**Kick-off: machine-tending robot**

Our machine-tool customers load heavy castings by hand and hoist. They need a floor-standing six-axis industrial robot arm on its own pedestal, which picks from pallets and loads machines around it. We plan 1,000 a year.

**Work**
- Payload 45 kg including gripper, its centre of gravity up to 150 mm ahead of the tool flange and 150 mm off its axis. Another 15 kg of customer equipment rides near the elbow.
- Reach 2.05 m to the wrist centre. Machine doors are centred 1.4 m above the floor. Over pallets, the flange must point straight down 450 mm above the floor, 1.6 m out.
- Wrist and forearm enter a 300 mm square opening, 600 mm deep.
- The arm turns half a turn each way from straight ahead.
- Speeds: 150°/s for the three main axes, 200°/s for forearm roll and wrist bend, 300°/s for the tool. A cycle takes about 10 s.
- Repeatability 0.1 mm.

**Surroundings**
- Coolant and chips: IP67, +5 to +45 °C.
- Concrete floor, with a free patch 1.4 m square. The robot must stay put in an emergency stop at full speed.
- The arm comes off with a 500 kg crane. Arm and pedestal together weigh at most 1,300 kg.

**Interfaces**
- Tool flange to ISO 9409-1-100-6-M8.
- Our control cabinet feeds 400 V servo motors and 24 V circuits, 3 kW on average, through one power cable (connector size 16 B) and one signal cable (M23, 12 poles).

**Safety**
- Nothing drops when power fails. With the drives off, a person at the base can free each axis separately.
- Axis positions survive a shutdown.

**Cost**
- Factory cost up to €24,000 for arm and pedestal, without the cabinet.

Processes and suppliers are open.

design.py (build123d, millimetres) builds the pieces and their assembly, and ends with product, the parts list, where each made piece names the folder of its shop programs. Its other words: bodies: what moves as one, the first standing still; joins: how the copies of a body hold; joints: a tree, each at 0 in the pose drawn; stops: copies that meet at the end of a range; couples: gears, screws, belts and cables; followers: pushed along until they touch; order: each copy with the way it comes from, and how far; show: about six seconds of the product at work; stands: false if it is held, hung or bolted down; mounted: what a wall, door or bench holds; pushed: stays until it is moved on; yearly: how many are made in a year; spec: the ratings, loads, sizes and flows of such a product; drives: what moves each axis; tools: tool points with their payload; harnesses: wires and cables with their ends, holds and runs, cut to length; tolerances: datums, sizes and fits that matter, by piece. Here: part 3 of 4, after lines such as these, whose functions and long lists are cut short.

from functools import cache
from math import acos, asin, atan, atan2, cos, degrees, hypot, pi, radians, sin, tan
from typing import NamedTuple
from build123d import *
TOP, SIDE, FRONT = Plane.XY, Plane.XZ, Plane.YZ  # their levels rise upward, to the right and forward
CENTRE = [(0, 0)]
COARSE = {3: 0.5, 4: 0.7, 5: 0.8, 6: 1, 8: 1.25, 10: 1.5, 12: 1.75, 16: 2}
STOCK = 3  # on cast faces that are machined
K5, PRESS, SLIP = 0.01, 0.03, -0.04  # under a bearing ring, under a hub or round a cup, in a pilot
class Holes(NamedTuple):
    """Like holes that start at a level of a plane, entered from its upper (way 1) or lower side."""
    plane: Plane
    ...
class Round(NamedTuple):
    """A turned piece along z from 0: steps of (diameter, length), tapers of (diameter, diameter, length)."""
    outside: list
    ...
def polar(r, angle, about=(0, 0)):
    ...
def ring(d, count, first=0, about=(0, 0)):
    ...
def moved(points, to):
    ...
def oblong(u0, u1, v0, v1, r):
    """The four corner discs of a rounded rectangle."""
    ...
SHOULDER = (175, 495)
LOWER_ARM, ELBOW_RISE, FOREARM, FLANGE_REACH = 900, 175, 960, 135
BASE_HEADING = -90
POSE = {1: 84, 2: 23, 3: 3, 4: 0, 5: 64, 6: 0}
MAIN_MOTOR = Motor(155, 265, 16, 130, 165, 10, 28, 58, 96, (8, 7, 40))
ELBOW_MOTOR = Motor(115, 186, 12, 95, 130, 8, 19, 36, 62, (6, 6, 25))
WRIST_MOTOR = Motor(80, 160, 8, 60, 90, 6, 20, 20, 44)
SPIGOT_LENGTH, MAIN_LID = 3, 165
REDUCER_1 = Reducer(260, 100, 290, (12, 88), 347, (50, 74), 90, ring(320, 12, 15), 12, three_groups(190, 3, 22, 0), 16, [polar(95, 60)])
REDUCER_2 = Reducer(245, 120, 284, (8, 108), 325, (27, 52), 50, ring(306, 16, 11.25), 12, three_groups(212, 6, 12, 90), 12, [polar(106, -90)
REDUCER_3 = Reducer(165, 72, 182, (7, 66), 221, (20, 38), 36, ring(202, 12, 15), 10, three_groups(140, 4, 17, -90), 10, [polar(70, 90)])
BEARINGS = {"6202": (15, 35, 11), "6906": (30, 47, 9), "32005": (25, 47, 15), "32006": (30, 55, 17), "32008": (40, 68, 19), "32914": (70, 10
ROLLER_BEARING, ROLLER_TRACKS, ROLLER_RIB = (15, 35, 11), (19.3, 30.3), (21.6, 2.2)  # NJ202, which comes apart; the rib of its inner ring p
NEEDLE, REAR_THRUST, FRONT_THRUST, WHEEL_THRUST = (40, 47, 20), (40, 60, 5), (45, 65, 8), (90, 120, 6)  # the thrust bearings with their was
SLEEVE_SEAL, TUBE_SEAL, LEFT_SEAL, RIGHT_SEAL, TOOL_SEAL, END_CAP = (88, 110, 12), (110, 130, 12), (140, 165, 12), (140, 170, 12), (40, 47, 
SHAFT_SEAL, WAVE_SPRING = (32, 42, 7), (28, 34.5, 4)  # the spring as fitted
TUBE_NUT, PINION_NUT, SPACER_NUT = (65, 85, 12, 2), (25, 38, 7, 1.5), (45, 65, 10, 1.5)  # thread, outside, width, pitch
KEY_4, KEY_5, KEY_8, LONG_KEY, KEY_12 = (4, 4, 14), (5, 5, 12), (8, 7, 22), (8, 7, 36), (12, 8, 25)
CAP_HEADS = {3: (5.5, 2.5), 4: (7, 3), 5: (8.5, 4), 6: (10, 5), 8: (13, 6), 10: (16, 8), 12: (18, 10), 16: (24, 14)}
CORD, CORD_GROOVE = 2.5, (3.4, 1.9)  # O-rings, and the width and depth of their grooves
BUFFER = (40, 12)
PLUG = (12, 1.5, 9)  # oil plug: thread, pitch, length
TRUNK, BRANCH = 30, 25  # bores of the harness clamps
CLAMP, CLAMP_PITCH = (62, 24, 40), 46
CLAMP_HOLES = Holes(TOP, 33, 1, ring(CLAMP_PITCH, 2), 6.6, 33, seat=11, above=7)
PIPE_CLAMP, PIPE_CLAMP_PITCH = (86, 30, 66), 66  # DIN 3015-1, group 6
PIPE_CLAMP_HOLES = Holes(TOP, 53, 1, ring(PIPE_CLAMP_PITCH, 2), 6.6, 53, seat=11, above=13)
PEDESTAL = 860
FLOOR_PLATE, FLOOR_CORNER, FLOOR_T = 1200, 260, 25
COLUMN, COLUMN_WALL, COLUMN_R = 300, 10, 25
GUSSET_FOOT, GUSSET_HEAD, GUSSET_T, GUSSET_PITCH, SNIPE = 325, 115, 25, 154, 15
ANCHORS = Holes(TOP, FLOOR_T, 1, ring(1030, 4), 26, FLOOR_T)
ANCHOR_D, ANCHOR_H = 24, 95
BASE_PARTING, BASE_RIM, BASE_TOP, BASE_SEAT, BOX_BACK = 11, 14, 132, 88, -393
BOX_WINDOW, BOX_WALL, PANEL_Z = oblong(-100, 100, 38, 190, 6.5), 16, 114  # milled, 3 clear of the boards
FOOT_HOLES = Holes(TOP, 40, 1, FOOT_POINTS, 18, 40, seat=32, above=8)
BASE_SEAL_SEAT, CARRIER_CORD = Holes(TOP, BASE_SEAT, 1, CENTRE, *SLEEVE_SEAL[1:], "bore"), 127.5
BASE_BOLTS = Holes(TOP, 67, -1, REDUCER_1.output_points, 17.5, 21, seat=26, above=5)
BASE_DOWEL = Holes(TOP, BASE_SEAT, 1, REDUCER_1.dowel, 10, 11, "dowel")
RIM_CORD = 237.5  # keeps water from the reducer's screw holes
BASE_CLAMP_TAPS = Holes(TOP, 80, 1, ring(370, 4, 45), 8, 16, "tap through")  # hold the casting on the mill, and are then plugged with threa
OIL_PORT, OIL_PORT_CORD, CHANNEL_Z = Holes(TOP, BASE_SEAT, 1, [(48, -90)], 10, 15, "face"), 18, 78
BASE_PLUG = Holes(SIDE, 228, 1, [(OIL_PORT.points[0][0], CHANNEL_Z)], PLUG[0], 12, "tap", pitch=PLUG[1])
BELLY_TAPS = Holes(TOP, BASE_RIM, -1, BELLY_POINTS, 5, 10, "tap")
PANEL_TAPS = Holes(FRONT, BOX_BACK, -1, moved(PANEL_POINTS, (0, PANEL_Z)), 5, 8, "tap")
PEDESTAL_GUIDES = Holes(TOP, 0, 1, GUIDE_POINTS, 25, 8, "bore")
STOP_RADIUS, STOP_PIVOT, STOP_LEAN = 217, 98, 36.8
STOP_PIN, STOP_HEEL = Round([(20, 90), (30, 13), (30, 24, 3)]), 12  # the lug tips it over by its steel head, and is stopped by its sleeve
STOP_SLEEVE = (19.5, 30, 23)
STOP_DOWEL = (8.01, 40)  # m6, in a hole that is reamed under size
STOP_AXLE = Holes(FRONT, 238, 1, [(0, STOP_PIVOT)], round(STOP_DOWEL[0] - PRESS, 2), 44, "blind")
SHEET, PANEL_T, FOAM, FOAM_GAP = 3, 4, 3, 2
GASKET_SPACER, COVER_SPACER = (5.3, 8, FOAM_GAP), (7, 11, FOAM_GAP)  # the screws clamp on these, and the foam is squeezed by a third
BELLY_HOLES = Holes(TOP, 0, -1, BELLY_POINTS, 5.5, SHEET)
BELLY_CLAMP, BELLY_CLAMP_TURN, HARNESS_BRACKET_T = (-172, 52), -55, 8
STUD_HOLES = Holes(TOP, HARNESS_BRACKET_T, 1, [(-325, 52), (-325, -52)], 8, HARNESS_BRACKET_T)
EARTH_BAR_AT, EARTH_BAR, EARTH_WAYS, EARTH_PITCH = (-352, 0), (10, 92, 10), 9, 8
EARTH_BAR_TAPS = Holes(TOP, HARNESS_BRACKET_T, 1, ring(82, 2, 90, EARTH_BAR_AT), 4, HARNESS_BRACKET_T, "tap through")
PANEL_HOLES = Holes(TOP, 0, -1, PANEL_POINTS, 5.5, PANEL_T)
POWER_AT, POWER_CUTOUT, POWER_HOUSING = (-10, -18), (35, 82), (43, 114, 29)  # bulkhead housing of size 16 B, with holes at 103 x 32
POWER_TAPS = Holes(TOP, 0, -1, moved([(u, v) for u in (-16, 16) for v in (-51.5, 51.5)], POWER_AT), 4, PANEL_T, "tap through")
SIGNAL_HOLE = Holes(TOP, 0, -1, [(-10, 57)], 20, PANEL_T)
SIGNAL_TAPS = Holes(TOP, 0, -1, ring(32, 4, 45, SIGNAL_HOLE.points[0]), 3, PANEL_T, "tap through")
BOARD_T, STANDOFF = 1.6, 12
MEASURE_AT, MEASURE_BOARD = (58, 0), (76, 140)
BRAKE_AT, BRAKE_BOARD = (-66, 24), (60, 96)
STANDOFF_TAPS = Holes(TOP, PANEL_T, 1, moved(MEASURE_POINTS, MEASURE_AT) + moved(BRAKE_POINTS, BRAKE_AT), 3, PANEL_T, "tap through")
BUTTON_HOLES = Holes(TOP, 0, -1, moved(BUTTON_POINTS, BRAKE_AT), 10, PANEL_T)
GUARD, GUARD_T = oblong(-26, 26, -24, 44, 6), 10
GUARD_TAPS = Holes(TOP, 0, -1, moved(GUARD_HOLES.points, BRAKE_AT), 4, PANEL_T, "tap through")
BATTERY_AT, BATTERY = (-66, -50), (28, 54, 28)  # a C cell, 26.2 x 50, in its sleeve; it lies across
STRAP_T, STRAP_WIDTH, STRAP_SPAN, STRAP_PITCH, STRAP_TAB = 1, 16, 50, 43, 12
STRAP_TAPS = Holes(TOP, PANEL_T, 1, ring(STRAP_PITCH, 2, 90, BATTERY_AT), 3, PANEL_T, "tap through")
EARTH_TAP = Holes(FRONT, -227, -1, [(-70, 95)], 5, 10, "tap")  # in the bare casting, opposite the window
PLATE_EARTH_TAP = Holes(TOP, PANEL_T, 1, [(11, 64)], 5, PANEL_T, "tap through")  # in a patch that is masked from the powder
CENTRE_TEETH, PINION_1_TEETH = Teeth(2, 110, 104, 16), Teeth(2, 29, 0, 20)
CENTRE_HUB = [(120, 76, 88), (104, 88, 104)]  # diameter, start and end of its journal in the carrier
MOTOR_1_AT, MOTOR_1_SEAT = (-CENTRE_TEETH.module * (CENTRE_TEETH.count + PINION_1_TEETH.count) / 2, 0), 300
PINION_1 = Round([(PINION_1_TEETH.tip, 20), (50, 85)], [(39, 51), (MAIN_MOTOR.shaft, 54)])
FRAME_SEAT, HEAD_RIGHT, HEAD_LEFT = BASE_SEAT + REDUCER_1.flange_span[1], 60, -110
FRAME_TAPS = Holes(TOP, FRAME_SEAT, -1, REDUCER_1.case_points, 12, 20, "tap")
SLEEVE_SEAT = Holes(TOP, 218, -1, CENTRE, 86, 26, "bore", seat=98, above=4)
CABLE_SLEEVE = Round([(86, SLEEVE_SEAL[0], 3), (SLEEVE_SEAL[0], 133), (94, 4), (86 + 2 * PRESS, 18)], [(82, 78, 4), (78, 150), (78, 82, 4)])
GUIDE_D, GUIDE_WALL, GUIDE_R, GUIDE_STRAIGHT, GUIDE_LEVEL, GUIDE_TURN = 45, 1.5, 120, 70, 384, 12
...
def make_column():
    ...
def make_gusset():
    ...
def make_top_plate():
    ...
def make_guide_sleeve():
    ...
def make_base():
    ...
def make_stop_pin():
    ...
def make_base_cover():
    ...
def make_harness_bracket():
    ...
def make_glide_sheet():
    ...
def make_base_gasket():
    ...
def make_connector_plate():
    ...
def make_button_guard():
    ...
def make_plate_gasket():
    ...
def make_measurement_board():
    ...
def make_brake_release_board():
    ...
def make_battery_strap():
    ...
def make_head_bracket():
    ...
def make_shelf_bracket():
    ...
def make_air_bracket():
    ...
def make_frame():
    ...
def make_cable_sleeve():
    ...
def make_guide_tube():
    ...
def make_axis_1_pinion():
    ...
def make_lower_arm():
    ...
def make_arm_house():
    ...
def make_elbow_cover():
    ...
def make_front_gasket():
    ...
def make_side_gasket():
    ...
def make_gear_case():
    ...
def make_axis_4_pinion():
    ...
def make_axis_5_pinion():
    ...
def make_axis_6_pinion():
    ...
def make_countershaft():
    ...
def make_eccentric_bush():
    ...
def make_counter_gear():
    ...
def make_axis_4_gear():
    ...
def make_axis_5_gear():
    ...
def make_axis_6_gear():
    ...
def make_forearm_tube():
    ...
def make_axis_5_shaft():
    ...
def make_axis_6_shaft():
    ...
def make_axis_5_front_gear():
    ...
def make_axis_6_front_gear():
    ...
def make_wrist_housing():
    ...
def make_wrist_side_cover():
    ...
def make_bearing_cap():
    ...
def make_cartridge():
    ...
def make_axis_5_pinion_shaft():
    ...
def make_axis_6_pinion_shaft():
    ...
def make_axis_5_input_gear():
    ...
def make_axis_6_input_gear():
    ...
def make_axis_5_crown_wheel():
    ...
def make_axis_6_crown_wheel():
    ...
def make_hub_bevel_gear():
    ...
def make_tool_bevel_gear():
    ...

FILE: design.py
def tilt_room():
    return spun(TILT_ROOM) & rod(500, THRUST_FACES[0] + STOCK, THRUST_FACES[1] - STOCK, FRONT)


def make_tilting_body():
    with BuildPart() as body:
        turn(TILT_BODY)
        cut(tilt_room(), prism(belt(TILT_POCKET), -1, TILT_POCKET_DEPTH))
        drill(TILT_PILOT, TILT_SEAT, TILT_THROAT, TILT_TAPS, TOOL_BORE, TOOL_BORE_REAR)
        notch(*TILT_SYNCS)
    return body.part


def make_tool_flange():
    with BuildPart() as flange:
        turn(TOOL_SHAFT)
        keyseat(LONG_KEY, 25, TOOL_KEY)
        drill(FLANGE_PILOT, FLANGE_TAPS, FLANGE_PIN, FLANGE_HOLLOW, TOOL_SHAFT_TAP, SPACER_TAP)
        notch(FLANGE_SYNC)
    return flange.part


def make_spacer():
    with BuildPart() as spacer:
        turn(SPACER)
        drill(SPACER_HOLE)
    return spacer.part


def make_shaft_end_disc():
    with BuildPart() as disc:
        turn(SHAFT_WASHER)
    return disc.part


# ---- Bought parts

def hexagon(flats):
    return cornered(ring(flats / cos(pi / 6), 6))


@cache
def cap_screw(d, length):
    head, socket = CAP_HEADS[d]
    with BuildPart() as screw:
        add(spun([(d - 1, -length), (d, 0.5 - length), (d, 0), (head, 0), (head, 0.9 * d), (head - 0.2 * d, d)]))
        cut(prism(hexagon(socket), 0.45 * d, d))
    return screw.part


def countersunk_screw(d, length):
    with BuildPart() as screw:
        add(spun([(d - 1, -length), (d, 0.5 - length), (d, -0.62 * d), (2.24 * d, 0)]))
        cut(prism(hexagon(5), -0.5 * d, 0))
    return screw.part


def button_screw(d, length):
    with BuildPart() as screw:
        add(spun([(d - 1, -length), (d, 0.5 - length), (d, 0), (1.75 * d, 0), (1.75 * d, 0.15 * d), (0.8 * d, 0.55 * d)]))
        cut(prism(hexagon(5), 0.15 * d, d))
    return screw.part


def set_screw(d, length):
    with BuildPart() as screw:
        add(rod(d, -length, 0))
        cut(prism(hexagon(d / 2), -d / 2, 0))
    return screw.part


def oil_plug():
    d, _, length = PLUG
    with BuildPart() as plug:
        add(spun([(d, -length), (d, 0), (17, 0), (17, 3.5), (16, 4)]))
        cut(prism(hexagon(6), -2, 4))
    return plug.part


@cache
def collar(bore, outside, width):
    with BuildPart() as part:
        with BuildSketch():
            Circle(outside / 2)
            Circle(bore / 2, mode=Mode.SUBTRACT)
        extrude(amount=width)
    return part.part


@cache
def dowel(d, length):
    with BuildPart() as pin:
        add(spun([(0.8 * d, 0), (d, 0.1 * d), (d, length - 0.1 * d), (0.8 * d, length)]))
    return pin.part


def pull_dowel(d, length):
    with BuildPart() as pin:
        add(dowel(d, length))
        cut(rod(5, length - 8, length))
    return pin.part


@cache
def diamond_pin(d, length):
    """A dowel whose free half is relieved along x, toward the other locator, so that it sets only the angle."""
    with BuildPart() as pin:
        add(spun([(0.8 * d, 0), (d, 0.1 * d), (d, length / 2), (d + SLIP, length / 2), (d + SLIP, length - 0.1 * d), (0.8 * d, length)]))
        with BuildSketch(TOP.offset(length / 2)):
            Circle(d)
            Polygon((0.4 * d, 0), (0, 0.6 * d), (-0.4 * d, 0), (0, -0.6 * d), mode=Mode.SUBTRACT)
        extrude(amount=length / 2, mode=Mode.SUBTRACT)
    return pin.part


@cache
def parallel_key(key):
    with BuildPart() as part:
        add(prism(belt(key_slot(key, 0)), 0, key[1], FRONT))
    return part.part


def lock_nut(thread, outside, width, _):
    with BuildPart() as nut:
        add(spun([(thread, 0), (outside - 6, 0), (outside, 2), (outside, width - 2), (outside - 6, width), (thread, width)], hollow=True))
        with PolarLocations(outside / 2, 4):
            Box(5, 6, 3 * width, mode=Mode.SUBTRACT)
    return nut.part


@cache
def weld_stud():
    with BuildPart() as stud:
        add(spun([(7.5, 0), (7.5, 1), (6, 1), (6, 15.5), (5, 16)]))
    return stud.part


@cache
def flange_nut():
    with BuildPart() as nut:
        add([spun([(14.2, 0), (14.2, 1.1), (9, 2)]), prism(hexagon(10), 0, 6)])
        cut(rod(6, 0, 6))
    return nut.part


def anchor():
    # Stud, washer and nut as one, and only as far as they stand above the floor
    with BuildPart() as part:
        add([rod(ANCHOR_D, -FLOOR_T, ANCHOR_H - FLOOR_T), rod(44, 0, 4), prism(hexagon(36), 4, 24)])
    return part.part


@cache
def bearing(name, which):
    # One ring. Rollers are left out, and balls are a ridge that runs in the outer ring's groove; a tapered cup has its thick end at z = 0
    d, outside, width = BEARINGS[name]
    low, high = (d + share * (outside - d) for share in ((0.5, 0.8) if len(name) == 5 else (0.4, 0.4)))
    edge, c, gap = (d, 2, 0) if which == "inner" else (outside, -2, 0.1)
    balls = [(low + gap + rise * (outside - d), share * width) for rise, share in ((0, 0.75), (0.3, 0.6), (0.3, 0.4), (0, 0.25))] if len(name) == 4 else []
    with BuildPart() as part:
        add(spun([(low + gap, 0), (edge + c, 0), (edge, 1), (edge, width - 1), (edge + c, width), (high + gap, width), *balls], hollow=True))
    return part.part


def roller_bearing(which):
    # One ring. The rollers are a ridge in the outer ring
    (d, outside, width), (low, high), (rib, edge) = ROLLER_BEARING, ROLLER_TRACKS, ROLLER_RIB
    with BuildPart() as part:
        if which == "inner":
            turn(Round([(rib, edge), (low, width - edge)], [(d, width)]))
        else:
            turn(Round([(outside, width)], [(high, edge + 0.1), (low + 0.1, width - 2 * edge - 0.1), (high, edge)]))
    return part.part


def wave_spring():
    # Its waves are drawn as flat turns that meet at their crests
    (bore, outside, height), turns, t = WAVE_SPRING, 5, 0.4
    pitch = (height - t) / (turns - 1)
    with BuildPart() as spring:
        add([Pos(0, 0, k * pitch) * collar(bore, outside, t) for k in range(turns)])
        add([rod(2, k * pitch, (k + 1) * pitch + t, at=at) for k in range(turns - 1) for at in ring((bore + outside) / 2, 3, 60 * k)])
    return spring.part


def thrust_bearing(bore, outside, width):
    return collar(bore + 0.1, outside, width)


@cache
def lip_seal(bore, outside, width):
    rim = min(4, (outside - bore) / 3)
    with BuildPart() as seal:
        add(spun([(outside, 0), (outside, width), (bore + rim, width), (bore - 0.3, 0.35 * width), (bore + rim, 0.2 * width), (bore + 1.5 * rim, 0.75 * width), (outside - rim, 0.75 * width), (outside - rim, 0)], hollow=True))
    return seal.part


@cache
def o_ring(middle):
    with BuildPart() as part:
        Torus(middle / 2, CORD / 2)
    return part.part


def wrist_o_ring():
    path = belt(GEAR_POCKET, -WRIST_CORD).outer_wire()
    with BuildPart() as part:
        with BuildSketch(Plane(path @ 0, z_dir=path % 0)):
            Circle(CORD / 2)
        sweep(path=path)
    return part.part


def end_cap():
    d, width = END_CAP
    with BuildPart() as cap:
        add(spun([(d, 0), (d, width), (d - 5, width), (d - 5, 2)]))
    return cap.part


def buffer():
    d, height = BUFFER
    with BuildPart() as part:
        add(spun([(8, -10), (8, 0), (d, 0), (d - 2, height, 3)]))
    return part.part


@cache
def clamp(bore, size=CLAMP):
    # The harness runs along y. The clamp's two halves are drawn as one block
    width, length, height = size
    with BuildPart() as block:
        extrude(belt(oblong(-width / 2, width / 2, -length / 2, length / 2, 6)), height)
        cut(spun([(bore + 4, -length / 2), (bore, 3 - length / 2), (bore, length / 2 - 3), (bore + 4, length / 2)], SIDE, (0, height / 2)))
        drill(CLAMP_HOLES if size == CLAMP else PIPE_CLAMP_HOLES)
    return block.part


def grommet(section):
    with BuildPart() as part:
        add(spun(section, hollow=True))
    return part.part


def gland():
    with BuildPart() as part:
        add([spun([(GLAND_HOLE.d, -12), (GLAND_HOLE.d, 0), (36, 0), (36, 28, 5)]), prism(hexagon(38), 0, 6), prism(hexagon(38), 10, 20)])
        cut(rod(BRANCH, -12, 28))
    return part.part


def hexagon_nut(d, flats, height):
    with BuildPart() as nut:
        add(prism(hexagon(flats), 0, height))
        cut(rod(d, 0, height))
    return nut.part


def bulkhead_union():
    with BuildPart() as part:
        add([rod(AIR_BRACKET.taps.d, -22, 0), prism(hexagon(19), 0, 7), spun([(16, 7), (16, 16), (12, 16), (12, 18), (15, 18), (15, 20)])])
        cut(rod(8, -22, 20))
    return part.part


def motor_outline(m, flute=0):
    """A square with rounded corners, fluted where the driver runs down to the screws."""
    a, c = m.side / 2, m.circle / 2 * cos(pi / 4)
    if not flute:
        return oblong(-a, a, -a, a, a - c)
    quarter = [(a - 5, c - flute - 6.5, 5), (c, c, -flute), (c - flute - 6.5, a - 5, 5)]
    return [(*polar(hypot(u, v), degrees(atan2(v, u)) + turn), r) for turn in (0, 90, 180, 270) for u, v, r in quarter]


def motor_bays(m):
    """Where rotor, brake and resolver start and end."""
    return [(round(a * m.length), round(b * m.length)) for a, b in ((0.14, 0.6), (0.66, 0.8), (0.85, 0.93))]


def motor_sockets(m):
    """Mouths of the power and resolver sockets, and the way that they face."""
    if m is WRIST_MOTOR:
        return [(x, 0, m.length + 8) for x in (-14, 14)], (0, 0, 1)
    return [(m.side / 2 + 10, y, m.length - 26) for y in (-20, 20)], (1, 0, 0)


@cache
def motor_housing(m):
    rotor, brake, resolver = motor_bays(m)
    flute = CAP_HEADS[m.screw][0] / 2 + 2
    fluted, lid = belt(motor_outline(m, flute)), m.length - 4
    with BuildPart() as housing:
        add([rod(m.spigot + SLIP / 2, -SPIGOT_LENGTH, 0), prism(belt(motor_outline(m)), 0, m.flange), prism(fluted, m.flange, m.length)])
        for seam in (rotor[0], brake[1], lid):
            cut(prism(belt(motor_outline(m), -2) - belt(motor_outline(m, flute), 0.8), seam - 1, seam))
        if m is MAIN_MOTOR:
            add(prism(belt(motor_outline(m._replace(side=MAIN_LID), flute)), lid, m.length))
        lid_screws = [(u * side, v * way) for u, v in ((m.side / 2 - 8, m.side / 6), (m.side / 6, m.side / 2 - 8)) for side in (-1, 1) for way in (-1, 1)]
        add([rod(7, m.length, m.length + 2, at=at) for at in lid_screws])
        cut(*(Pos(*at) * prism(hexagon(3), m.length, m.length + 2) for at in lid_screws))
        mouths, out = motor_sockets(m)
        add([rod(24, -12, 0, Plane(mouth, z_dir=out)) for mouth in mouths])
        cut(rod(m.shaft + 4.1, -SPIGOT_LENGTH, resolver[1]), *(rod(d, a - 0.1, b + 0.1) for (a, b), d in ((rotor, m.rotor + 1), (brake, m.rotor + 10), (resolver, 52))))
        cut(cord_groove(m.spigot + 8, 0, 1))
        drill(Holes(TOP, 0, -1, ring(m.circle, 4, 45), 1.1 * m.screw, m.flange))
    return housing.part


@cache
def motor_rotor(m):
    rotor, _, resolver = motor_bays(m)
    with BuildPart() as part:
        add([rod(m.shaft, -m.shaft_length, 0), rod(m.shaft + 4, -5, resolver[1]), rod(m.rotor, *rotor)])
        if m.key:
            add(Pos(key_floor(m.key, m.shaft), 0, 3 + m.key[2] / 2 - m.shaft_length) * parallel_key(m.key))
            cut(rod(8, -m.shaft_length, 22 - m.shaft_length))
        else:
            cut(rod(SHANK, -m.shaft_length, SHANK_LENGTH - m.shaft_length), rod(SHANK_HOLE.d, -m.shaft, m.shaft, FRONT, (0, SHANK_LENGTH - SHANK_PIN - m.shaft_length)))
    return part.part


@cache
def motor_brake(m):
    start, end = motor_bays(m)[1]
    with BuildPart() as brake:
        add(spun([(m.shaft + 5, start), (m.rotor + 10, start), (m.rotor + 10, end - 8), (m.rotor, end - 8), (m.rotor, end - 4), (m.rotor + 10, end - 4), (m.rotor + 10, end), (m.shaft + 5, end)], hollow=True))
    return brake.part


@cache
def motor_resolver(m):
    start, end = motor_bays(m)[2]
    with BuildPart() as resolver:
        add(spun([(m.shaft + 5, start), (52, start), (52, end), (m.shaft + 5, end)], hollow=True))
    return resolver.part


def reducer_case(r):
    with BuildPart() as case:
        add([rod(r.body + SLIP, *r.body_span), rod(r.flange, *r.flange_span)])
        cut(rod(r.output + 0.1, 0, r.length), rod(r.output + 10.1, r.body_span[0] + 9.95, r.body_span[1] - 9.95), cord_groove(r.body + 3.6, r.flange_span[1], -1))
        drill(Holes(TOP, r.flange_span[0], -1, r.case_points, r.case_screw + 1, r.flange_span[1] - r.flange_span[0]))
    return case.part


def reducer_output(r):
    with BuildPart() as carrier:
        add([spun(contour([(r.output + SLIP, r.length)])), rod(r.output + 10, r.body_span[0] + 10, r.body_span[1] - 10)])
        if r is REDUCER_1:
            cut(rod(r.hollow, 0, r.length), rod(OIL_PORT.d, 0, r.length, at=OIL_PORT.points[0]), cord_groove(CARRIER_CORD, 0, 1), *(rod(d + 0.06, start - 0.05, end + 0.05) for d, start, end in CENTRE_HUB))
        else:
            cut(rod(r.hollow, 20, r.length))
        cut(*(rod(r.output_screw, 0, 2.2 * r.output_screw, at=at) for at in r.output_points), rod(10, 0, 11, at=r.dowel[0]))
    return carrier.part


def centre_gear():
    t = CENTRE_TEETH
    with BuildPart() as gear:
        add([rod(*step) for step in CENTRE_HUB + [(t.tip, t.start, t.start + t.width)]])
        cut(rod(REDUCER_1.hollow, 0, t.start + t.width))
        hob(t)
    return gear.part


def input_gear(m, r, reach):
    """The reducer's input spline, keyed on the motor shaft; drawn from the motor's flange."""
    with BuildPart() as gear:
        add(rod(r.hollow - 1, -reach, -5))
        cut(rod(m.shaft, -m.shaft_length - 1, 0), Solid.make_box(keyway_top(m.key, m.shaft), m.key[0], m.shaft_length, Plane((0, -m.key[0] / 2, -m.shaft_length))))
        drill(Holes(TOP, -m.shaft_length - 14, -1, CENTRE, 9, 14, seat=15, above=reach))
    return gear.part


def power_socket():
    width, length, height = POWER_HOUSING
    with BuildPart() as socket:
        add(prism(belt(oblong(-width / 2, width / 2, -length / 2, length / 2, 4)), -4, 0))
        add(prism(belt(oblong(-width / 2, width / 2, -46.5, 46.5, 4)), -height, -4))
        add(prism(belt(oblong(-17, 17, -39, 39, 3)), 0, 12))
        cut(prism(belt(oblong(-18, 18, -40, 40, 3)), -height, -12))
        add([rod(4, -22, -12, at=(u, v)) for u in (-10, 0, 10) for v in (-24, -9)] + [rod(2.5, -22, -12, at=(u, v)) for u in (-12, -4, 4, 12) for v in range(4, 29, 6)])
        drill(POWER_TAPS._replace(points=moved(POWER_TAPS.points, [-c for c in POWER_AT]), way=1, d=4.5, depth=4))
    return socket.part


def signal_socket():
    with BuildPart() as socket:
        add([prism(belt(oblong(-15, 15, -15, 15, 3)), -3, 0), rod(23, -24, 0), rod(19.6, 0, 12)])
        cut(rod(18, -24, -8))
        drill(Holes(TOP, 0, 1, ring(32, 4, 45), 3.4, 3))
    return socket.part


def earth_bar():
    width, length, height = EARTH_BAR
    ways = [EARTH_PITCH * (k - (EARTH_WAYS - 1) / 2) for k in range(EARTH_WAYS)]
    with BuildPart() as bar:
        extrude(belt(oblong(-width / 2, width / 2, -length / 2, length / 2, 1)), height)
        add([rod(6, height, height + 3, at=(0, y)) for y in ways])
        drill(Holes(FRONT, width / 2, 1, [(y, height / 2) for y in ways], 5, width), Holes(TOP, 0, -1, moved(EARTH_BAR_TAPS.points, (-EARTH_BAR_AT[0], 0)), 4.5, height))
    return bar.part


def standoff():
    with BuildPart() as post:
        add([prism(hexagon(5.5), 0, STANDOFF), rod(3, -PANEL_T, 0)])
        cut(rod(3, STANDOFF - 7, STANDOFF))
    return post.part


def button_boot():
    """A lip holds it in the plate, and its plunger rests 0.6 clear of the switch."""
    # Its thin diaphragm is drawn solid
    with BuildPart() as boot:
        add(spun([(13, -4, 2), (13, 0), (BUTTON_HOLES.d + 0.4, 0), (BUTTON_HOLES.d + 0.4, PANEL_T), (12, PANEL_T), (9, PANEL_T + 1.5), (5, PANEL_T + 1.5), (5, PANEL_T + 4)]))
    return boot.part


def battery():
    width, length, height = BATTERY
    with BuildPart() as pack:
        add(prism(belt(oblong(-width / 2, width / 2, 0, height, 4)), -length / 2, length / 2, SIDE))
    return pack.part


# ---- Where the links stand

BASE = Pos(0, 0, PEDESTAL) * Rot(0, 0, BASE_HEADING)
FRAME = BASE * Rot(0, 0, POSE[1])
ARM = FRAME * Pos(SHOULDER[0], 0, SHOULDER[1]) * Rot(0, POSE[2], 0)
HOUSE = ARM * Pos(0, 0, LOWER_ARM) * Rot(0, POSE[3], 0) * Pos(0, 0, ELBOW_RISE)
WRIST = HOUSE * Pos(FOREARM, 0, 0)
TILT = WRIST * Rot(0, POSE[5], 0)


def on(plane, level, at=(0, 0), turn=0, way=1):
    """The place of a piece whose z runs along the plane's normal, or against it."""
    return plane.location * Pos(*at, level) * Rot(0, 0, turn) * Rot(0 if way > 0 else 180, 0, 0)


def heads(link, holes, lift=0):
    return [link * place for place in holes.places(lift)]


def facing(link, holes, lift, other):
    """The place of the last of these holes, with x toward another point of their plane."""
    u, v = holes.points[-1]
    return heads(link, holes, lift)[-1] * Rot(0, 0, holes.way * degrees(atan2(other[1] - v, other[0] - u)))


def meshed(turn, wheel, mate, bearing):
    """How a mate that lies in that direction stands, when the wheel stands at turn."""
    return bearing + 180 + (180 + (bearing - turn) * wheel.count) / mate.count


HUB_TURN = 180 / HUB_BEVEL_TEETH.count
CARTRIDGE_TURNS = [(180 - POSE[5] * CROWN_5.count) / CROWN_5.mate, (180 + (POSE[5] + HUB_TURN) * CROWN_6.count) / CROWN_6.mate]
IDLER_TURN = meshed(0, GEAR_4_TEETH, IDLER_TEETH, IDLER_BEARING)
SHAFT_5_TURN = meshed(CARTRIDGE_TURNS[0], INPUT_5_TEETH, SUN_5_TEETH, 0)
SHAFT_6_TURN = meshed(CARTRIDGE_TURNS[1], INPUT_6_TEETH, SUN_6_TEETH, 180)
ROTOR_TURNS = [meshed(IDLER_TURN, IDLER_WHEEL_TEETH, PINION_4_TEETH, MOTOR_4_BEARING), meshed(SHAFT_5_TURN, GEAR_5_TEETH, PINION_5_TEETH, MOTOR_5_BEARING), meshed(SHAFT_6_TURN, GEAR_6_TEETH, PINION_6_TEETH, MOTOR_6_BEARING)]

BELLY = BASE * Pos(0, 0, BASE_RIM - FOAM_GAP - SHEET)
BELLY_TOP = BELLY * Pos(0, 0, SHEET)
EARTH_BAR_PLACE = BELLY_TOP * Pos(*EARTH_BAR_AT, HARNESS_BRACKET_T)

PLATE = BASE * on(FRONT, BOX_BACK - FOAM_GAP - PANEL_T, (0, PANEL_Z))
STOP = BASE * Pos(STOP_RADIUS, 0, STOP_PIVOT) * Rot(-STOP_LEAN, 0, 0) * Pos(0, 0, -STOP_HEEL)
GEARBOX = {1: FRAME * Pos(0, 0, BASE_SEAT), 2: FRAME * on(SIDE, ARM_SEAT_2, SHOULDER, way=-1), 3: HOUSE * on(SIDE, ARM_SEAT_3, AXIS_3, way=-1)}
MOTOR = {1: FRAME * on(TOP, MOTOR_1_SEAT, MOTOR_1_AT, 90), 2: FRAME * on(SIDE, HEAD_LEFT, SHOULDER, 180, -1), 3: HOUSE * on(SIDE, MOTOR_3_SEAT, AXIS_3, 90, -1),
         **{4 + k: HOUSE * on(FRONT, MOTOR_WALL, at, way=-1) for k, at in enumerate(WRIST_MOTORS)}}
ROTOR = {1: FRAME * on(TOP, MOTOR_1_SEAT, MOTOR_1_AT, meshed(0, CENTRE_TEETH, PINION_1_TEETH, 180)), 2: MOTOR[2], 3: MOTOR[3],
         **{4 + k: HOUSE * on(FRONT, MOTOR_WALL, at, ROTOR_TURNS[k], -1) for k, at in enumerate(WRIST_MOTORS)}}
IN_SHAFT = on(TOP, SHANK_LENGTH - WRIST_MOTOR.shaft_length, way=-1)
IDLER = HOUSE * on(FRONT, IDLER_X, IDLER_AT, IDLER_TURN)
TUBE = HOUSE * on(FRONT, TUBE_X)
OUTER_SHAFT, INNER_SHAFT = HOUSE * on(FRONT, GEAR_5_X, turn=SHAFT_5_TURN), HOUSE * on(FRONT, IDLER_X, turn=SHAFT_6_TURN)
PINION_SHAFTS = [WRIST * on(FRONT, x, at, turn) for x, at, turn in zip((INPUT_5_X, INPUT_6_X), PINION_POINTS, CARTRIDGE_TURNS)]
CARTRIDGES = [WRIST * on(FRONT, CARTRIDGE_X, at) for at in PINION_POINTS]
HUB, TOOL = TILT * on(SIDE, -HUB_BEVEL_APEX, turn=-HUB_TURN), TILT * on(FRONT, TOOL_SHAFT_X)
HUB_CONE = HUB_BEVEL_APEX - TILT_START - TILT_SEAT.level
END_DISCS = [ROTOR[1] * on(TOP, -MAIN_MOTOR.shaft_length - 1, way=-1), HUB * on(TOP, -0.5, way=-1), TOOL * on(TOP, -0.5, way=-1)]
BEARING_PLACES = {
    "6202": [IDLER, INNER_SHAFT, WRIST * on(FRONT, POCKET_FLOOR)],
    "NJ202": [IDLER * Pos(0, 0, REAR_BEARING_X - IDLER_X)],
    "6906": [OUTER_SHAFT * Pos(0, 0, GEAR_5.length), WRIST * on(FRONT, WRIST_JOINT, way=-1)],
    "32005": [place * on(TOP, level, way=way) for place in CARTRIDGES for level, way in ((15, -1), (36, 1))],
    "32006": [WRIST * on(SIDE, WRIST_LEFT + CAP_BORE.depth, way=-1)],
    "32008": [WRIST * on(SIDE, CROWN_5_BACK - 19), WRIST * on(SIDE, -TILT_START - TILT_THROAT.level, way=-1)],
    "32914": [HOUSE * on(FRONT, REAR_BEARING_X + CASE_REAR_SEAT.depth, way=-1)],
    "32918": [HOUSE * on(FRONT, FRONT_BEARING_X)]}
OIL_HOLES = [(BASE, [BASE_PLUG]), (FRAME, [DECK_PLUG, PAD_PLUG, HEAD_PLUGS, NECK_PLUG]), (HOUSE, [*DRUM_PLUGS, CASE_PLUGS]), (WRIST, WRIST_PLUGS)]
HEAD_ANGLE, SHELF_ANGLE = FRAME * on(SIDE, HEAD_LEFT, (0, HEAD_SHELF), way=-1), FRAME * Pos(SHELF_AT[0], SHELF_EDGE, TRAY_LEVEL)
AIR_ANGLE = HOUSE * on(TOP, NOSE_PAD_TOP, (AIR_BRACKET_X, 0), 90)
GUIDE = FRAME * on(TOP, GUIDE_LEVEL - GUIDE_REACH, turn=GUIDE_TURN)
GUIDE_MOUTH, GUIDE_CLAMP = GUIDE * on(SIDE, -GUIDE_REACH, (0, GUIDE_REACH), way=-1), HEAD_ANGLE * on(SIDE, 0, HEAD_CLAMP, GUIDE_TURN)
TRUNK_CLAMP = BELLY_TOP * on(TOP, HARNESS_BRACKET_T, BELLY_CLAMP, BELLY_CLAMP_TURN)
BRANCH_CLAMPS = [*(FRAME * on(TOP, TRAY_LEVEL, at, turn) for at, turn in TRAY_CLAMPS), SHELF_ANGLE * on(SIDE, 0, SHELF_CLAMP, SHELF_SLOPE - 90), *(ARM * on(SIDE, ARM_OUTER, at, turn) for at, turn in ARM_CLAMPS)]

if __name__ == "__main__":
    gusset, guide_sleeve, cartridge, end_disc = make_gusset(), make_guide_sleeve(), make_cartridge(), make_shaft_end_disc()
    stud, plug, damper, post, boot, blank, end_screw = anchor(), oil_plug(), buffer(), standoff(), button_boot(), set_screw(8, 10), countersunk_screw(8, 20)
    assembly = Compound(children=[
        Pos() * make_floor_plate(),  # Floor plate-1
        Pos(0, 0, FLOOR_T) * make_column(),  # Column-1
        *[Rot(0, 0, turn) * on(SIDE, (side * GUSSET_PITCH - GUSSET_T) / 2, (COLUMN / 2, FLOOR_T)) * gusset for turn in (0, 90, 180, 270) for side in (-1, 1)],  # Gusset
        BASE * make_top_plate(),  # Top plate-1
        *[place * stud for place in ANCHORS.places()],  # Anchor
        *[place * guide_sleeve for place in heads(BASE, PEDESTAL_GUIDES, -PEDESTAL_GUIDES.depth)],  # Guide sleeve

        BASE * make_base(),  # Base-1
        *[place * collar(17, 30, 3) for place in heads(BASE, FOOT_HOLES)],  # Foot washer
        *[place * cap_screw(16, 70) for place in heads(BASE, FOOT_HOLES, 3)],  # Foot screw
        STOP * make_stop_pin(),  # Stop pin-1
        STOP * Pos(0, 0, STOP_PIN.outside[0][1] - STOP_SLEEVE[2]) * collar(*STOP_SLEEVE),  # Stop pin buffer-1
        heads(BASE, STOP_AXLE, -43)[0] * pull_dowel(*STOP_DOWEL),  # Stop pin axle-1
        BELLY * make_base_cover(),  # Base cover-1
        BELLY_TOP * make_base_gasket(),  # Base gasket-1
        *[place * collar(*GASKET_SPACER) for holes in (BELLY_TAPS, PANEL_TAPS) for place in heads(BASE, holes)],  # Gasket spacer
        BELLY_TOP * make_harness_bracket(),  # Harness bracket-1
        *[BELLY_TOP * Pos(*at) * weld_stud() for at in STUD_HOLES.points],  # Weld stud
        *[place * flange_nut() for place in heads(BELLY_TOP, STUD_HOLES)],  # Bracket nut
        *[place * cap_screw(5, 12) for place in heads(BELLY, BELLY_HOLES)],  # Base cover screw
        *[heads(link, holes, 2)[0] * cap_screw(5, 10) for link, holes in ((BASE, EARTH_TAP), (PLATE, PLATE_EARTH_TAP))],  # Earth screw
        EARTH_BAR_PLACE * earth_bar(),  # Earth bar-1
        *[place * cap_screw(4, 16) for place in heads(BELLY_TOP, EARTH_BAR_TAPS, EARTH_BAR[2])],  # Earth bar screw
        BELLY_TOP * make_glide_sheet(),  # Glide sheet-1
        PLATE * make_connector_plate(),  # Connector plate-1
        PLATE * Pos(0, 0, PANEL_T) * make_plate_gasket(),  # Plate gasket-1
        *[place * cap_screw(5, 12) for place in heads(PLATE, PANEL_HOLES)],  # Connector plate screw
        PLATE * Pos(*POWER_AT) * power_socket(),  # Power socket-1
        *[place * cap_screw(4, 8) for place in heads(PLATE, POWER_TAPS, 4)],  # Power socket screw
        PLATE * Pos(*SIGNAL_HOLE.points[0]) * signal_socket(),  # Signal socket-1
        *[place * cap_screw(3, 6) for place in heads(PLATE, SIGNAL_TAPS, 3)],  # Signal socket screw
        *[place * post for place in heads(PLATE, STANDOFF_TAPS)],  # Standoff
        PLATE * Pos(*MEASURE_AT, PANEL_T + STANDOFF) * make_measurement_board(),  # Measurement board-1
        PLATE * Pos(*BRAKE_AT, PANEL_T + STANDOFF) * make_brake_release_board(),  # Brake release board-1
        *[place * cap_screw(3, 6) for place in heads(PLATE, STANDOFF_TAPS, STANDOFF + BOARD_T)],  # Board screw
        *[PLATE * Pos(*at) * boot for at in BUTTON_HOLES.points],  # Button boot
        PLATE * Pos(*BRAKE_AT, -GUARD_T) * make_button_guard(),  # Button guard-1
        *[place * cap_screw(4, 16) for place in heads(PLATE, GUARD_TAPS, GUARD_T)],  # Guard screw
        PLATE * on(TOP, PANEL_T, BATTERY_AT, 90) * battery(),  # Backup battery-1
        PLATE * on(TOP, PANEL_T, BATTERY_AT, 90) * make_battery_strap(),  # Battery strap-1
        *[place * cap_screw(3, 5) for place in heads(PLATE, STRAP_TAPS, STRAP_T)],  # Strap screw

        GEARBOX[1] * reducer_case(REDUCER_1),  # Reducer 1 case-1
        BASE * Pos(0, 0, BASE_SEAT) * reducer_output(REDUCER_1),  # Reducer 1 carrier-1
        GEARBOX[1] * centre_gear(),  # Reducer 1 centre gear-1
        GEARBOX[1] * Pos(0, 0, REDUCER_1.flange_span[1] - CORD_GROOVE[1] / 2) * o_ring(REDUCER_1.body + 3.5),  # Reducer 1 O-ring-1
        BASE * Pos(0, 0, BASE_SEAT + CORD_GROOVE[1] / 2) * o_ring(CARRIER_CORD),  # Carrier O-ring-1
        BASE * Pos(0, 0, BASE_SEAT - CORD_GROOVE[1] / 2) * o_ring(RIM_CORD),  # Rim O-ring-1
        heads(BASE, OIL_PORT, -CORD_GROOVE[1] / 2)[0] * o_ring(OIL_PORT_CORD),  # Port O-ring-1
        BASE * on(TOP, BASE_SEAT, way=-1) * lip_seal(*SLEEVE_SEAL),  # Sleeve seal-1
        *[place * cap_screw(16, 45) for place in heads(BASE, BASE_BOLTS)],  # Base screw
        *[place * cap_screw(12, 40) for place in heads(FRAME, FRAME_TAPS, 24)],  # Reducer 1 screw
        *[facing(link, holes, -10, axis) * diamond_pin(10, 20) for link, holes, axis in ((BASE, BASE_DOWEL, (0, 0)), (ARM, ARM_DOWEL_2, (0, 0)), (ARM, ARM_DOWEL_3, ELBOW))],  # Reducer dowel
        FRAME * make_frame(),  # Frame-1
        FRAME * Pos(0, 0, SLEEVE_SEAT.level + CABLE_SLEEVE.outside[-1][1] - CABLE_SLEEVE.length) * make_cable_sleeve(),  # Cable sleeve-1
        FRAME * Pos(0, 0, GROMMET_AT) * grommet(GROMMET),  # Grommet-1
        GUIDE * make_guide_tube(),  # Guide tube-1
        GUIDE * grommet(EDGE_GUARD),  # Edge guard-1
        GUIDE_MOUTH * grommet(HARNESS_SEAL),  # Harness seal-1
        *[MOTOR[n] * motor_housing(MAIN_MOTOR) for n in (1, 2)],  # Main motor stator
        *[ROTOR[n] * motor_rotor(MAIN_MOTOR) for n in (1, 2)],  # Main motor rotor
        *[MOTOR[n] * motor_brake(MAIN_MOTOR) for n in (1, 2)],  # Main motor brake
        *[MOTOR[n] * motor_resolver(MAIN_MOTOR) for n in (1, 2)],  # Main motor resolver
        *[MOTOR[n] * Pos(0, 0, CORD_GROOVE[1] / 2) * o_ring(MAIN_MOTOR.spigot + 8) for n in (1, 2)],  # Main motor O-ring
        *[place * cap_screw(10, 30) for holes in (MOTOR_1_TAPS, MOTOR_2_TAPS) for place in heads(FRAME, holes, MAIN_MOTOR.flange)],  # Main motor screw
        ROTOR[1] * Pos(0, 0, -5 - PINION_1.length) * make_axis_1_pinion(),  # Axis 1 pinion-1
        *[place * end_disc for place in END_DISCS],  # Shaft end disc
        *[place * Pos(0, 0, SHAFT_WASHER.length) * end_screw for place in END_DISCS],  # Shaft end screw with thread lock

        GEARBOX[2] * reducer_case(REDUCER_2),  # Reducer 2 case-1
        ARM * on(SIDE, ARM_SEAT_2, turn=180, way=-1) * reducer_output(REDUCER_2),  # Reducer 2 carrier-1
        ROTOR[2] * input_gear(MAIN_MOTOR, REDUCER_2, 190),  # Reducer 2 input gear-1
        GEARBOX[2] * Pos(0, 0, REDUCER_2.flange_span[1] - CORD_GROOVE[1] / 2) * o_ring(REDUCER_2.body + 3.5),  # Reducer 2 O-ring-1
        *[place * cap_screw(12, 45) for place in heads(FRAME, HEAD_TAPS, 25)],  # Reducer 2 screw
        *[ROTOR[n] * on(TOP, -m.shaft_length - 14, way=-1) * cap_screw(8, 30) for n, m in ((2, MAIN_MOTOR), (3, ELBOW_MOTOR))],  # Input gear screw with thread lock
        ARM * make_lower_arm(),  # Lower arm-1
        *[place * cap_screw(12, 50) for place in heads(ARM, ARM_BOLTS_2)],  # Shoulder screw
        *[place * cap_screw(10, 35) for place in heads(ARM, ARM_BOLTS_3)],  # Elbow screw
        *[heads(ARM, holes)[0] * damper for holes in ARM_BUFFERS],  # Damper
        heads(HOUSE, BUFFER_3_TAP, -BUFFER_3[1])[0] * collar(BUFFER_3_POST - 0.5, *BUFFER_3),  # Elbow damper-1
        heads(HOUSE, BUFFER_3_TAP)[0] * collar(*BUFFER_3_WASHER),  # Damper washer-1
        heads(HOUSE, BUFFER_3_TAP, BUFFER_3_WASHER[2])[0] * button_screw(8, 16),  # Damper screw with thread lock-1

        GEARBOX[3] * reducer_case(REDUCER_3),  # Reducer 3 case-1
        ARM * on(SIDE, ARM_SEAT_3, ELBOW, 180, -1) * reducer_output(REDUCER_3),  # Reducer 3 carrier-1
        ROTOR[3] * input_gear(ELBOW_MOTOR, REDUCER_3, 80),  # Reducer 3 input gear-1
        GEARBOX[3] * Pos(0, 0, REDUCER_3.flange_span[1] - CORD_GROOVE[1] / 2) * o_ring(REDUCER_3.body + 3.5),  # Reducer 3 O-ring-1
        *[place * cap_screw(10, 35) for place in heads(HOUSE, HOUSE_TAPS, 18)],  # Reducer 3 screw
        HOUSE * make_arm_house(),  # Arm house-1
        *[place * blank for place in heads(HOUSE, EQUIPMENT_TAPS, -1) + heads(BASE, BASE_CLAMP_TAPS, -1)],  # Blanking screw
        MOTOR[3] * motor_housing(ELBOW_MOTOR),  # Elbow motor stator-1
        ROTOR[3] * motor_rotor(ELBOW_MOTOR),  # Elbow motor rotor-1
        MOTOR[3] * motor_brake(ELBOW_MOTOR),  # Elbow motor brake-1
        MOTOR[3] * motor_resolver(ELBOW_MOTOR),  # Elbow motor resolver-1
        MOTOR[3] * Pos(0, 0, CORD_GROOVE[1] / 2) * o_ring(ELBOW_MOTOR.spigot + 8),  # Elbow motor O-ring-1
        *[place * cap_screw(8, 25) for place in heads(HOUSE, MOTOR_3_TAPS, ELBOW_MOTOR.flange)],  # Elbow motor screw
        HOUSE * make_elbow_cover(),  # Elbow cover-1
        HOUSE * on(FRONT, MOTOR_WALL - FOAM_GAP) * make_front_gasket(),  # Front gasket-1
        HOUSE * on(SIDE, HOUSE_INNER - FOAM_GAP) * make_side_gasket(),  # Side gasket-1
        *[HOUSE * on(FRONT, MOTOR_WALL - FOAM_GAP, at[:2]) * collar(*COVER_SPACER) for at in COVER_POINTS],  # Cover spacer
        *[place * cap_screw(6, 25) for holes in COVER_HOLES for place in heads(HOUSE, holes)],  # Elbow cover screw

        *[MOTOR[n] * motor_housing(WRIST_MOTOR) for n in (4, 5, 6)],  # Wrist motor stator
        *[ROTOR[n] * motor_rotor(WRIST_MOTOR) for n in (4, 5, 6)],  # Wrist motor rotor
        *[MOTOR[n] * motor_brake(WRIST_MOTOR) for n in (4, 5, 6)],  # Wrist motor brake
        *[MOTOR[n] * motor_resolver(WRIST_MOTOR) for n in (4, 5, 6)],  # Wrist motor resolver
        *[MOTOR[n] * Pos(0, 0, CORD_GROOVE[1] / 2) * o_ring(WRIST_MOTOR.spigot + 8) for n in (4, 5, 6)],  # Wrist motor O-ring
        *[place * cap_screw(6, 20) for place in heads(HOUSE, WRIST_MOTOR_TAPS, WRIST_MOTOR.flange)],  # Wrist motor screw
        ROTOR[4] * IN_SHAFT * make_axis_4_pinion(),  # Axis 4 pinion-1
        ROTOR[5] * IN_SHAFT * make_axis_5_pinion(),  # Axis 5 pinion-1
        ROTOR[6] * IN_SHAFT * make_axis_6_pinion(),  # Axis 6 pinion-1
        *[ROTOR[n] * IN_SHAFT * on(FRONT, -10, (0, SHANK_PIN)) * dowel(3, 20) for n in (4, 5, 6)],  # Cross pin
        HOUSE * make_gear_case(),  # Gear case-1
        *[place * cap_screw(8, 90) for place in heads(HOUSE, CASE_BOLTS)],  # Gear case screw
        *[place * dowel(8, 20) for place in heads(HOUSE, WALL_DOWELS, -WALL_DOWELS.depth)[:1] + heads(TUBE, TUBE_DOWELS, -TUBE_DOWELS.depth)],  # Dowel
        facing(HOUSE, WALL_DOWELS, -WALL_DOWELS.depth, WALL_DOWELS.points[0]) * diamond_pin(8, 20),  # Diamond dowel-1
        IDLER * make_countershaft(),  # Countershaft-1
        HOUSE * on(FRONT, REAR_BEARING_X, BUSH_AT, IDLER_BEARING) * make_eccentric_bush(),  # Eccentric bush-1
        heads(HOUSE, CASE_BUSH_HOLE)[0] * hexagon_nut(10, 17, 9),  # Bush nut-1
        IDLER * Pos(0, 0, IDLER_WHEEL_X - IDLER_X) * make_counter_gear(),  # Counter gear-1
        HOUSE * on(FRONT, GEAR_4_X) * make_axis_4_gear(),  # Axis 4 gear-1
        TUBE * make_forearm_tube(),  # Forearm tube-1
        TUBE * Pos(key_floor(KEY_12, 68), 0, TUBE_KEY) * parallel_key(KEY_12),  # Tube key-1
        HOUSE * on(FRONT, GEAR_4_X, way=-1) * lock_nut(*TUBE_NUT),  # Tube lock nut-1
        HOUSE * on(FRONT, NOSE_SEAT.level) * lip_seal(*TUBE_SEAL),  # Tube seal-1
        OUTER_SHAFT * make_axis_5_shaft(),  # Axis 5 shaft-1
        *[heads(TUBE, seat, SHAFT_SEAL[2] - seat.depth)[0] * Rot(180, 0, 0) * lip_seal(*SHAFT_SEAL) for seat in TUBE_SEAL_SEATS],  # Shaft seal
        OUTER_SHAFT * make_axis_5_gear(),  # Axis 5 gear-1
        OUTER_SHAFT * Pos(0, 0, SHAFT_5.length - SUN_5.length) * make_axis_5_front_gear(),  # Axis 5 front gear-1
        *[OUTER_SHAFT * Pos(key_floor(KEY_4, 28), 0, z) * parallel_key(KEY_4) for z in SHAFT_5_KEYS],  # Hollow shaft key
        INNER_SHAFT * make_axis_6_shaft(),  # Axis 6 shaft-1
        OUTER_SHAFT * Pos(0, 0, SHAFT_5_GROOVE[1] + CORD_GROOVE[0] / 2) * o_ring(SHAFT_CORD),  # Shaft O-ring-1
        INNER_SHAFT * Pos(0, 0, GEAR_6_X - IDLER_X) * make_axis_6_gear(),  # Axis 6 gear-1
        WRIST * on(FRONT, INPUT_6_X, turn=SHAFT_6_TURN) * make_axis_6_front_gear(),  # Axis 6 front gear-1
        *[shaft * Pos(key_floor(KEY_5, d), 0, z) * parallel_key(KEY_5) for shaft, d, z in [(IDLER, 18, IDLER_KEY), *((INNER_SHAFT, 16, z) for z in SHAFT_6_KEYS), *((place, 18, INPUT_KEY) for place in PINION_SHAFTS)]],  # Gear key
        *[place * bearing("6202", "inner") for place in BEARING_PLACES["6202"]],  # Bearing 6202 inner
        *[place * bearing("6202", "outer") for place in BEARING_PLACES["6202"]],  # Bearing 6202 outer
        BEARING_PLACES["NJ202"][0] * roller_bearing("inner"),  # Bearing NJ202 inner-1
        BEARING_PLACES["NJ202"][0] * roller_bearing("outer"),  # Bearing NJ202 outer-1
        *[place * bearing("6906", "inner") for place in BEARING_PLACES["6906"]],  # Bearing 6906 inner
        *[place * bearing("6906", "outer") for place in BEARING_PLACES["6906"]],  # Bearing 6906 outer
        *[place * bearing("32914", "inner") for place in BEARING_PLACES["32914"]],  # Bearing 32914 inner
        *[place * bearing("32914", "outer") for place in BEARING_PLACES["32914"]],  # Bearing 32914 outer
        *[place * bearing("32918", "inner") for place in BEARING_PLACES["32918"]],  # Bearing 32918 inner
        *[place * bearing("32918", "outer") for place in BEARING_PLACES["32918"]],  # Bearing 32918 outer

        WRIST * make_wrist_housing(),  # Wrist housing-1
        TUBE * Pos(0, 0, TUBE_LENGTH - CORD_GROOVE[1] / 2) * wrist_o_ring(),  # Wrist O-ring-1
        *[TUBE * on(TOP, FLARE_BACK, at, way=-1) * cap_screw(10, 55) for at in WRIST_POINTS],  # Wrist screw
        heads(WRIST, SHAFT_6_SEAT, -SHAFT_6_SEAT.depth)[0] * wave_spring(),  # Wave spring-1
        *[place * cartridge for place in CARTRIDGES],  # Cartridge
        *[place * cap_screw(6, 20) for place in heads(WRIST, CARTRIDGE_TAPS, POCKET_FLOOR - CARTRIDGE_X)],  # Cartridge screw
        *[place * Rot(180, 0, 0) * lock_nut(*PINION_NUT) for place in CARTRIDGES],  # Cartridge lock nut
        *[place * bearing("32005", "inner") for place in BEARING_PLACES["32005"]],  # Bearing 32005 inner
        *[place * bearing("32005", "outer") for place in BEARING_PLACES["32005"]],  # Bearing 32005 outer
        PINION_SHAFTS[0] * make_axis_5_pinion_shaft(),  # Axis 5 pinion shaft-1
        PINION_SHAFTS[1] * make_axis_6_pinion_shaft(),  # Axis 6 pinion shaft-1
        PINION_SHAFTS[0] * make_axis_5_input_gear(),  # Axis 5 input gear-1
        PINION_SHAFTS[1] * make_axis_6_input_gear(),  # Axis 6 input gear-1
        TILT * on(SIDE, -TILT_START, way=-1) * make_tilting_body(),  # Tilting body-1
        WRIST * on(SIDE, -SEAL_SHOULDER - LEFT_SEAL[2]) * lip_seal(*LEFT_SEAL),  # Left tilt seal-1

        WRIST * on(SIDE, SEAL_SHOULDER + RIGHT_SEAL[2], way=-1) * lip_seal(*RIGHT_SEAL),  # Right tilt seal-1
        TILT * on(SIDE, CROWN_5_BACK, way=-1) * make_axis_5_crown_wheel(),  # Axis 5 crown wheel-1
        *[place * cap_screw(6, 25) for place in heads(TILT * on(SIDE, CROWN_5_BACK, way=-1), WHEEL_5_BOLTS)],  # Crown wheel screw with thread lock
        TILT * on(SIDE, -CROWN_6_HUB[1], turn=-HUB_TURN) * make_axis_6_crown_wheel(),  # Axis 6 crown wheel-1
        WRIST * on(SIDE, -CROWN_6_BACK, way=-1) * thrust_bearing(*WHEEL_THRUST),  # Wheel thrust bearing-1
        HUB * make_hub_bevel_gear(),  # Hub bevel gear-1
        HUB * Pos(key_floor(KEY_8, 32), 0, HUB_BEVEL_KEY) * parallel_key(KEY_8),  # Hub key-1
        *[place * bearing("32008", "inner") for place in BEARING_PLACES["32008"]],  # Bearing 32008 inner
        *[place * bearing("32008", "outer") for place in BEARING_PLACES["32008"]],  # Bearing 32008 outer
        *[place * bearing("32006", "inner") for place in BEARING_PLACES["32006"]],  # Bearing 32006 inner
        *[place * bearing("32006", "outer") for place in BEARING_PLACES["32006"]],  # Bearing 32006 outer
        WRIST * on(SIDE, WRIST_RIGHT + 10, way=-1) * make_wrist_side_cover(),  # Wrist side cover-1
        WRIST * on(SIDE, WRIST_RIGHT - 3 - CORD_GROOVE[0] / 2) * o_ring(WRIST_BORE.d - CORD_GROOVE[1]),  # Side cover O-ring-1
        *[place * cap_screw(5, 16) for place in heads(WRIST, SIDE_COVER_TAPS, 5)],  # Side cover screw
        WRIST * on(SIDE, WRIST_LEFT - 9) * make_bearing_cap(),  # Bearing cap-1
        WRIST * on(SIDE, WRIST_LEFT - CORD_GROOVE[1] / 2) * o_ring(CAP_CORD),  # Cap O-ring-1
        *[place * cap_screw(5, 12) for place in heads(WRIST, CAP_TAPS, 4)],  # Cap screw
        TOOL * make_tool_flange(),  # Tool flange-1
        TOOL * Pos(key_floor(LONG_KEY, 25), 0, TOOL_KEY) * parallel_key(LONG_KEY),  # Tool key-1
        TILT * on(FRONT, -TOOL_BEVEL_APEX) * make_tool_bevel_gear(),  # Tool bevel gear-1
        WRIST * on(SIDE, CROWN_5_BACK) * collar(*SHIM),  # Shim-1
        HUB * Pos(0, 0, HUB_CONE + TILT_SEAT.depth) * collar(*SHIM),  # Shim-2
        HUB * on(TOP, HUB_CONE, way=-1) * collar(*HUB_SHIM),  # Hub shim-1
        BEARING_PLACES["32006"][0] * on(TOP, 0, way=-1) * collar(*CONE_SHIM),  # Cone shim-1
        WRIST * on(SIDE, WRIST_THROAT.level) * collar(*THRUST_SHIM),  # Thrust shim-1
        TILT * on(FRONT, SPACER_X) * make_spacer(),  # Spacer-1
        heads(TOOL, SPACER_TAP)[0] * cap_screw(6, 12),  # Spacer screw with thread lock-1
        TILT * on(FRONT, THRUST_FACES[1] - FRONT_THRUST[2], way=-1) * lock_nut(*SPACER_NUT),  # Spacer lock nut-1
        *[TILT * on(FRONT, x) * collar(NEEDLE[0] + 0.04, NEEDLE[1] + 0.04, NEEDLE[2]) for x in (-TOOL_BEVEL_APEX, 50)],  # Needle bearing
        TILT * on(FRONT, THRUST_FACES[0]) * thrust_bearing(*REAR_THRUST),  # Rear thrust bearing-1
        TILT * on(FRONT, THRUST_FACES[1], way=-1) * thrust_bearing(*FRONT_THRUST),  # Front thrust bearing-1
        TILT * on(FRONT, 72) * lip_seal(*TOOL_SEAL),  # Tool seal-1
        TILT * on(FRONT, TOOL_BORE_REAR.level) * end_cap(),  # End cap-1
        *[place * plug for link, patterns in OIL_HOLES for holes in patterns for place in heads(link, holes)],  # Oil plug

        HEAD_ANGLE * make_head_bracket(),  # Head bracket-1
        SHELF_ANGLE * make_shelf_bracket(),  # Shelf bracket-1
        AIR_ANGLE * make_air_bracket(),  # Air bracket-1
        heads(AIR_ANGLE, AIR_BRACKET.taps)[0] * bulkhead_union(),  # Bulkhead union-1
        heads(AIR_ANGLE, AIR_BRACKET.taps)[0] * on(TOP, -BRACKET_T, way=-1) * hexagon_nut(AIR_BRACKET.taps.d, 19, 5),  # Bulkhead lock nut-1
        *[place * cap_screw(6, 16) for link, holes in ((FRAME, HEAD_BRACKET_TAPS), (FRAME, SHELF_TAPS), (HOUSE, NOSE_TAPS)) for place in heads(link, holes, BRACKET_T)],  # Bracket screw with thread lock
        TRUNK_CLAMP * clamp(TRUNK),  # Trunk clamp-1
        GUIDE_CLAMP * clamp(GUIDE_D, PIPE_CLAMP),  # Pipe clamp-1
        *[place * cap_screw(6, 60) for place in heads(GUIDE_CLAMP, PIPE_CLAMP_HOLES)],  # Pipe clamp screw
        *[place * clamp(BRANCH) for place in BRANCH_CLAMPS],  # Cable clamp
        *[place * cap_screw(6, 40) for at in (TRUNK_CLAMP, *BRANCH_CLAMPS) for place in heads(at, CLAMP_HOLES)],  # Clamp screw
        heads(HOUSE, GLAND_HOLE)[0] * gland(),  # Cable gland-1
    ])


# ---- Bill of materials

WHITE, BLACK, STEEL, DARK = "#e3e4d8 paint", "#1d1e21 paint", "steel", "blackened steel"
S235, IRON, ALLOY, GEAR_STEEL, TOUGH = "mild steel S235", "ductile iron", "aluminium A356", "case-hardening steel 16MnCr5", "alloy steel 42CrMo4"
MADE = [(S235, BLACK, ["Floor plate", "Column", "Gusset", "Top plate", "Connector plate"]),
        (S235, WHITE, ["Base cover", "Head bracket", "Shelf bracket", "Air bracket"]),
        ("galvanised steel DX51D", "zinc steel", ["Battery strap"]),
        (IRON, WHITE, ["Base", "Frame", "Lower arm", "Forearm tube", "Tilting body"]),
        (ALLOY, WHITE, ["Arm house", "Elbow cover", "Gear case", "Wrist housing"]),
        ("aluminium 6061-T6", WHITE, ["Wrist side cover", "Bearing cap"]),
        ("steel C45", "zinc steel", ["Cable sleeve"]),
        ("steel C45", STEEL, ["Guide sleeve", "Cartridge", "Spacer", "Shaft end disc"]),
        (TOUGH, STEEL, ["Axis 5 shaft", "Axis 6 shaft", "Tool flange"]),
        (TOUGH, DARK, ["Stop pin"]),
        (GEAR_STEEL, STEEL, ["Axis 1 pinion", "Axis 4 pinion", "Axis 5 pinion", "Axis 6 pinion", "Countershaft", "Counter gear", "Axis 4 gear", "Hub bevel gear", "Tool bevel gear",
                             *(f"Axis {n} {gear}" for n in (5, 6) for gear in ("gear", "front gear", "input gear", "pinion shaft", "crown wheel"))]),
        ("foam", "grey foam", ["Base gasket", "Plate gasket", "Front gasket", "Side gasket"]),
        ("FR4", "green plastic", ["Measurement board", "Brake release board"]),
        (S235, "zinc steel", ["Harness bracket"]),
        ("steel C45", DARK, ["Eccentric bush"]),
        (S235, BLACK, ["Button guard"]),
        ("PET", "white plastic", ["Glide sheet"]),
        (S235, WHITE, ["Guide tube"])]
SCREWS = {"Foot screw": ("M16x70", 6), "Base cover screw": ("M5x12", 12), "Earth screw": ("M5x10", 2), "Connector plate screw": ("M5x12", 8), "Power socket screw": ("M4x8", 4),
          "Signal socket screw": ("M3x6", 4), "Board screw": ("M3x6", 10), "Strap screw": ("M3x5", 2), "Base screw": ("M16x45", 9), "Reducer 1 screw": ("M12x40", 12),
          "Main motor screw": ("M10x30", 8), "Reducer 2 screw": ("M12x45", 16), "Input gear screw with thread lock": ("M8x30", 2), "Shoulder screw": ("M12x50", 18), "Elbow screw": ("M10x35", 12),
          "Reducer 3 screw": ("M10x35", 12), "Elbow motor screw": ("M8x25", 4), "Elbow cover screw": ("M6x25", 8), "Wrist motor screw": ("M6x20", 12), "Gear case screw": ("M8x90", 8),
          "Wrist screw": ("M10x55", 4), "Cartridge screw": ("M6x20", 8), "Crown wheel screw with thread lock": ("M6x25", 8), "Side cover screw": ("M5x16", 10), "Cap screw": ("M5x12", 4),
          "Bracket screw with thread lock": ("M6x16", 6), "Clamp screw": ("M6x40", 12), "Pipe clamp screw": ("M6x60", 2), "Guard screw": ("M4x16", 2), "Earth bar screw": ("M4x16", 2), "Spacer screw with thread lock": ("M6x12", 1)}
MOTOR_PARTS = ("stator", "rotor", "brake", "resolver")
COUNTS = {"Gusset": 8, "Anchor": 4, "Guide sleeve": 2, "Foot washer": 6, "Standoff": 10, "Button boot": 6, "Reducer dowel": 3, "Shaft end disc": 3, "Shaft end screw with thread lock": 3, "Damper": 3,
          "Blanking screw": 8, "Cross pin": 3, "Dowel": 3, "Shaft seal": 2, "Hollow shaft key": 2, "Gear key": 5, "Cartridge": 2, "Cartridge lock nut": 2, "Needle bearing": 2,
          "Shim": 2, "Gasket spacer": 20, "Cover spacer": 8, "Weld stud": 2, "Bracket nut": 2, "Oil plug": 14, "Cable clamp": 5, **{name: count for name, (_, count) in SCREWS.items()},
          **{f"{kind} motor {part}": count for kind, count in (("Main", 2), ("Wrist", 3)) for part in (*MOTOR_PARTS, "O-ring")},
          **{f"Bearing {name} {which}": len(places) for name, places in BEARING_PLACES.items() for which in ("inner", "outer")}}


def copies(*names):
    """The copies named; a name without a number stands for all copies of the piece."""
    return [copy for name in names for copy in ([name] if name[0] == "@" or name.rpartition("-")[2].isdigit() else some(name, 1, COUNTS.get(name, 1)))]


def some(name, first, last):
    return [f"{name}-{k}" for k in range(first, last + 1)]


def thread(d, start, end, at=(0, 0), male=False, pitch=0):
    return {"male": male, "d": d, "pitch": pitch or COARSE[d], "from": [*at, start], "to": [*at, end]}


def bought(name, material="steel", finish=STEEL, **more):
    return {"bought": name, "material": material, "finish": finish, **more}


def rubber(name, **more):
    return bought(name, "rubber NBR", "black rubber", **more)


def urethane(name, **more):
    return bought(f"polyurethane {name}, 95 Shore A", "TPU", "black rubber", **more)


def cord(middle):
    return rubber(f"O-ring NBR {middle - CORD:g} x {CORD}")


def motor_pieces(kind, m, rating, grams):
    unit = f"AC servo motor {rating}, with resolver and thermistor"
    pieces = {f"{kind} motor {part}": bought(unit, finish=finish, grams=mass) for part, finish, mass in zip(MOTOR_PARTS, (WHITE, STEEL, DARK, "copper"), grams)}
    if m.key:
        pieces[f"{kind} motor rotor"]["threads"] = [thread(8, -m.shaft_length, 22 - m.shaft_length)]
    return pieces | {f"{kind} motor O-ring": cord(m.spigot + 8)}
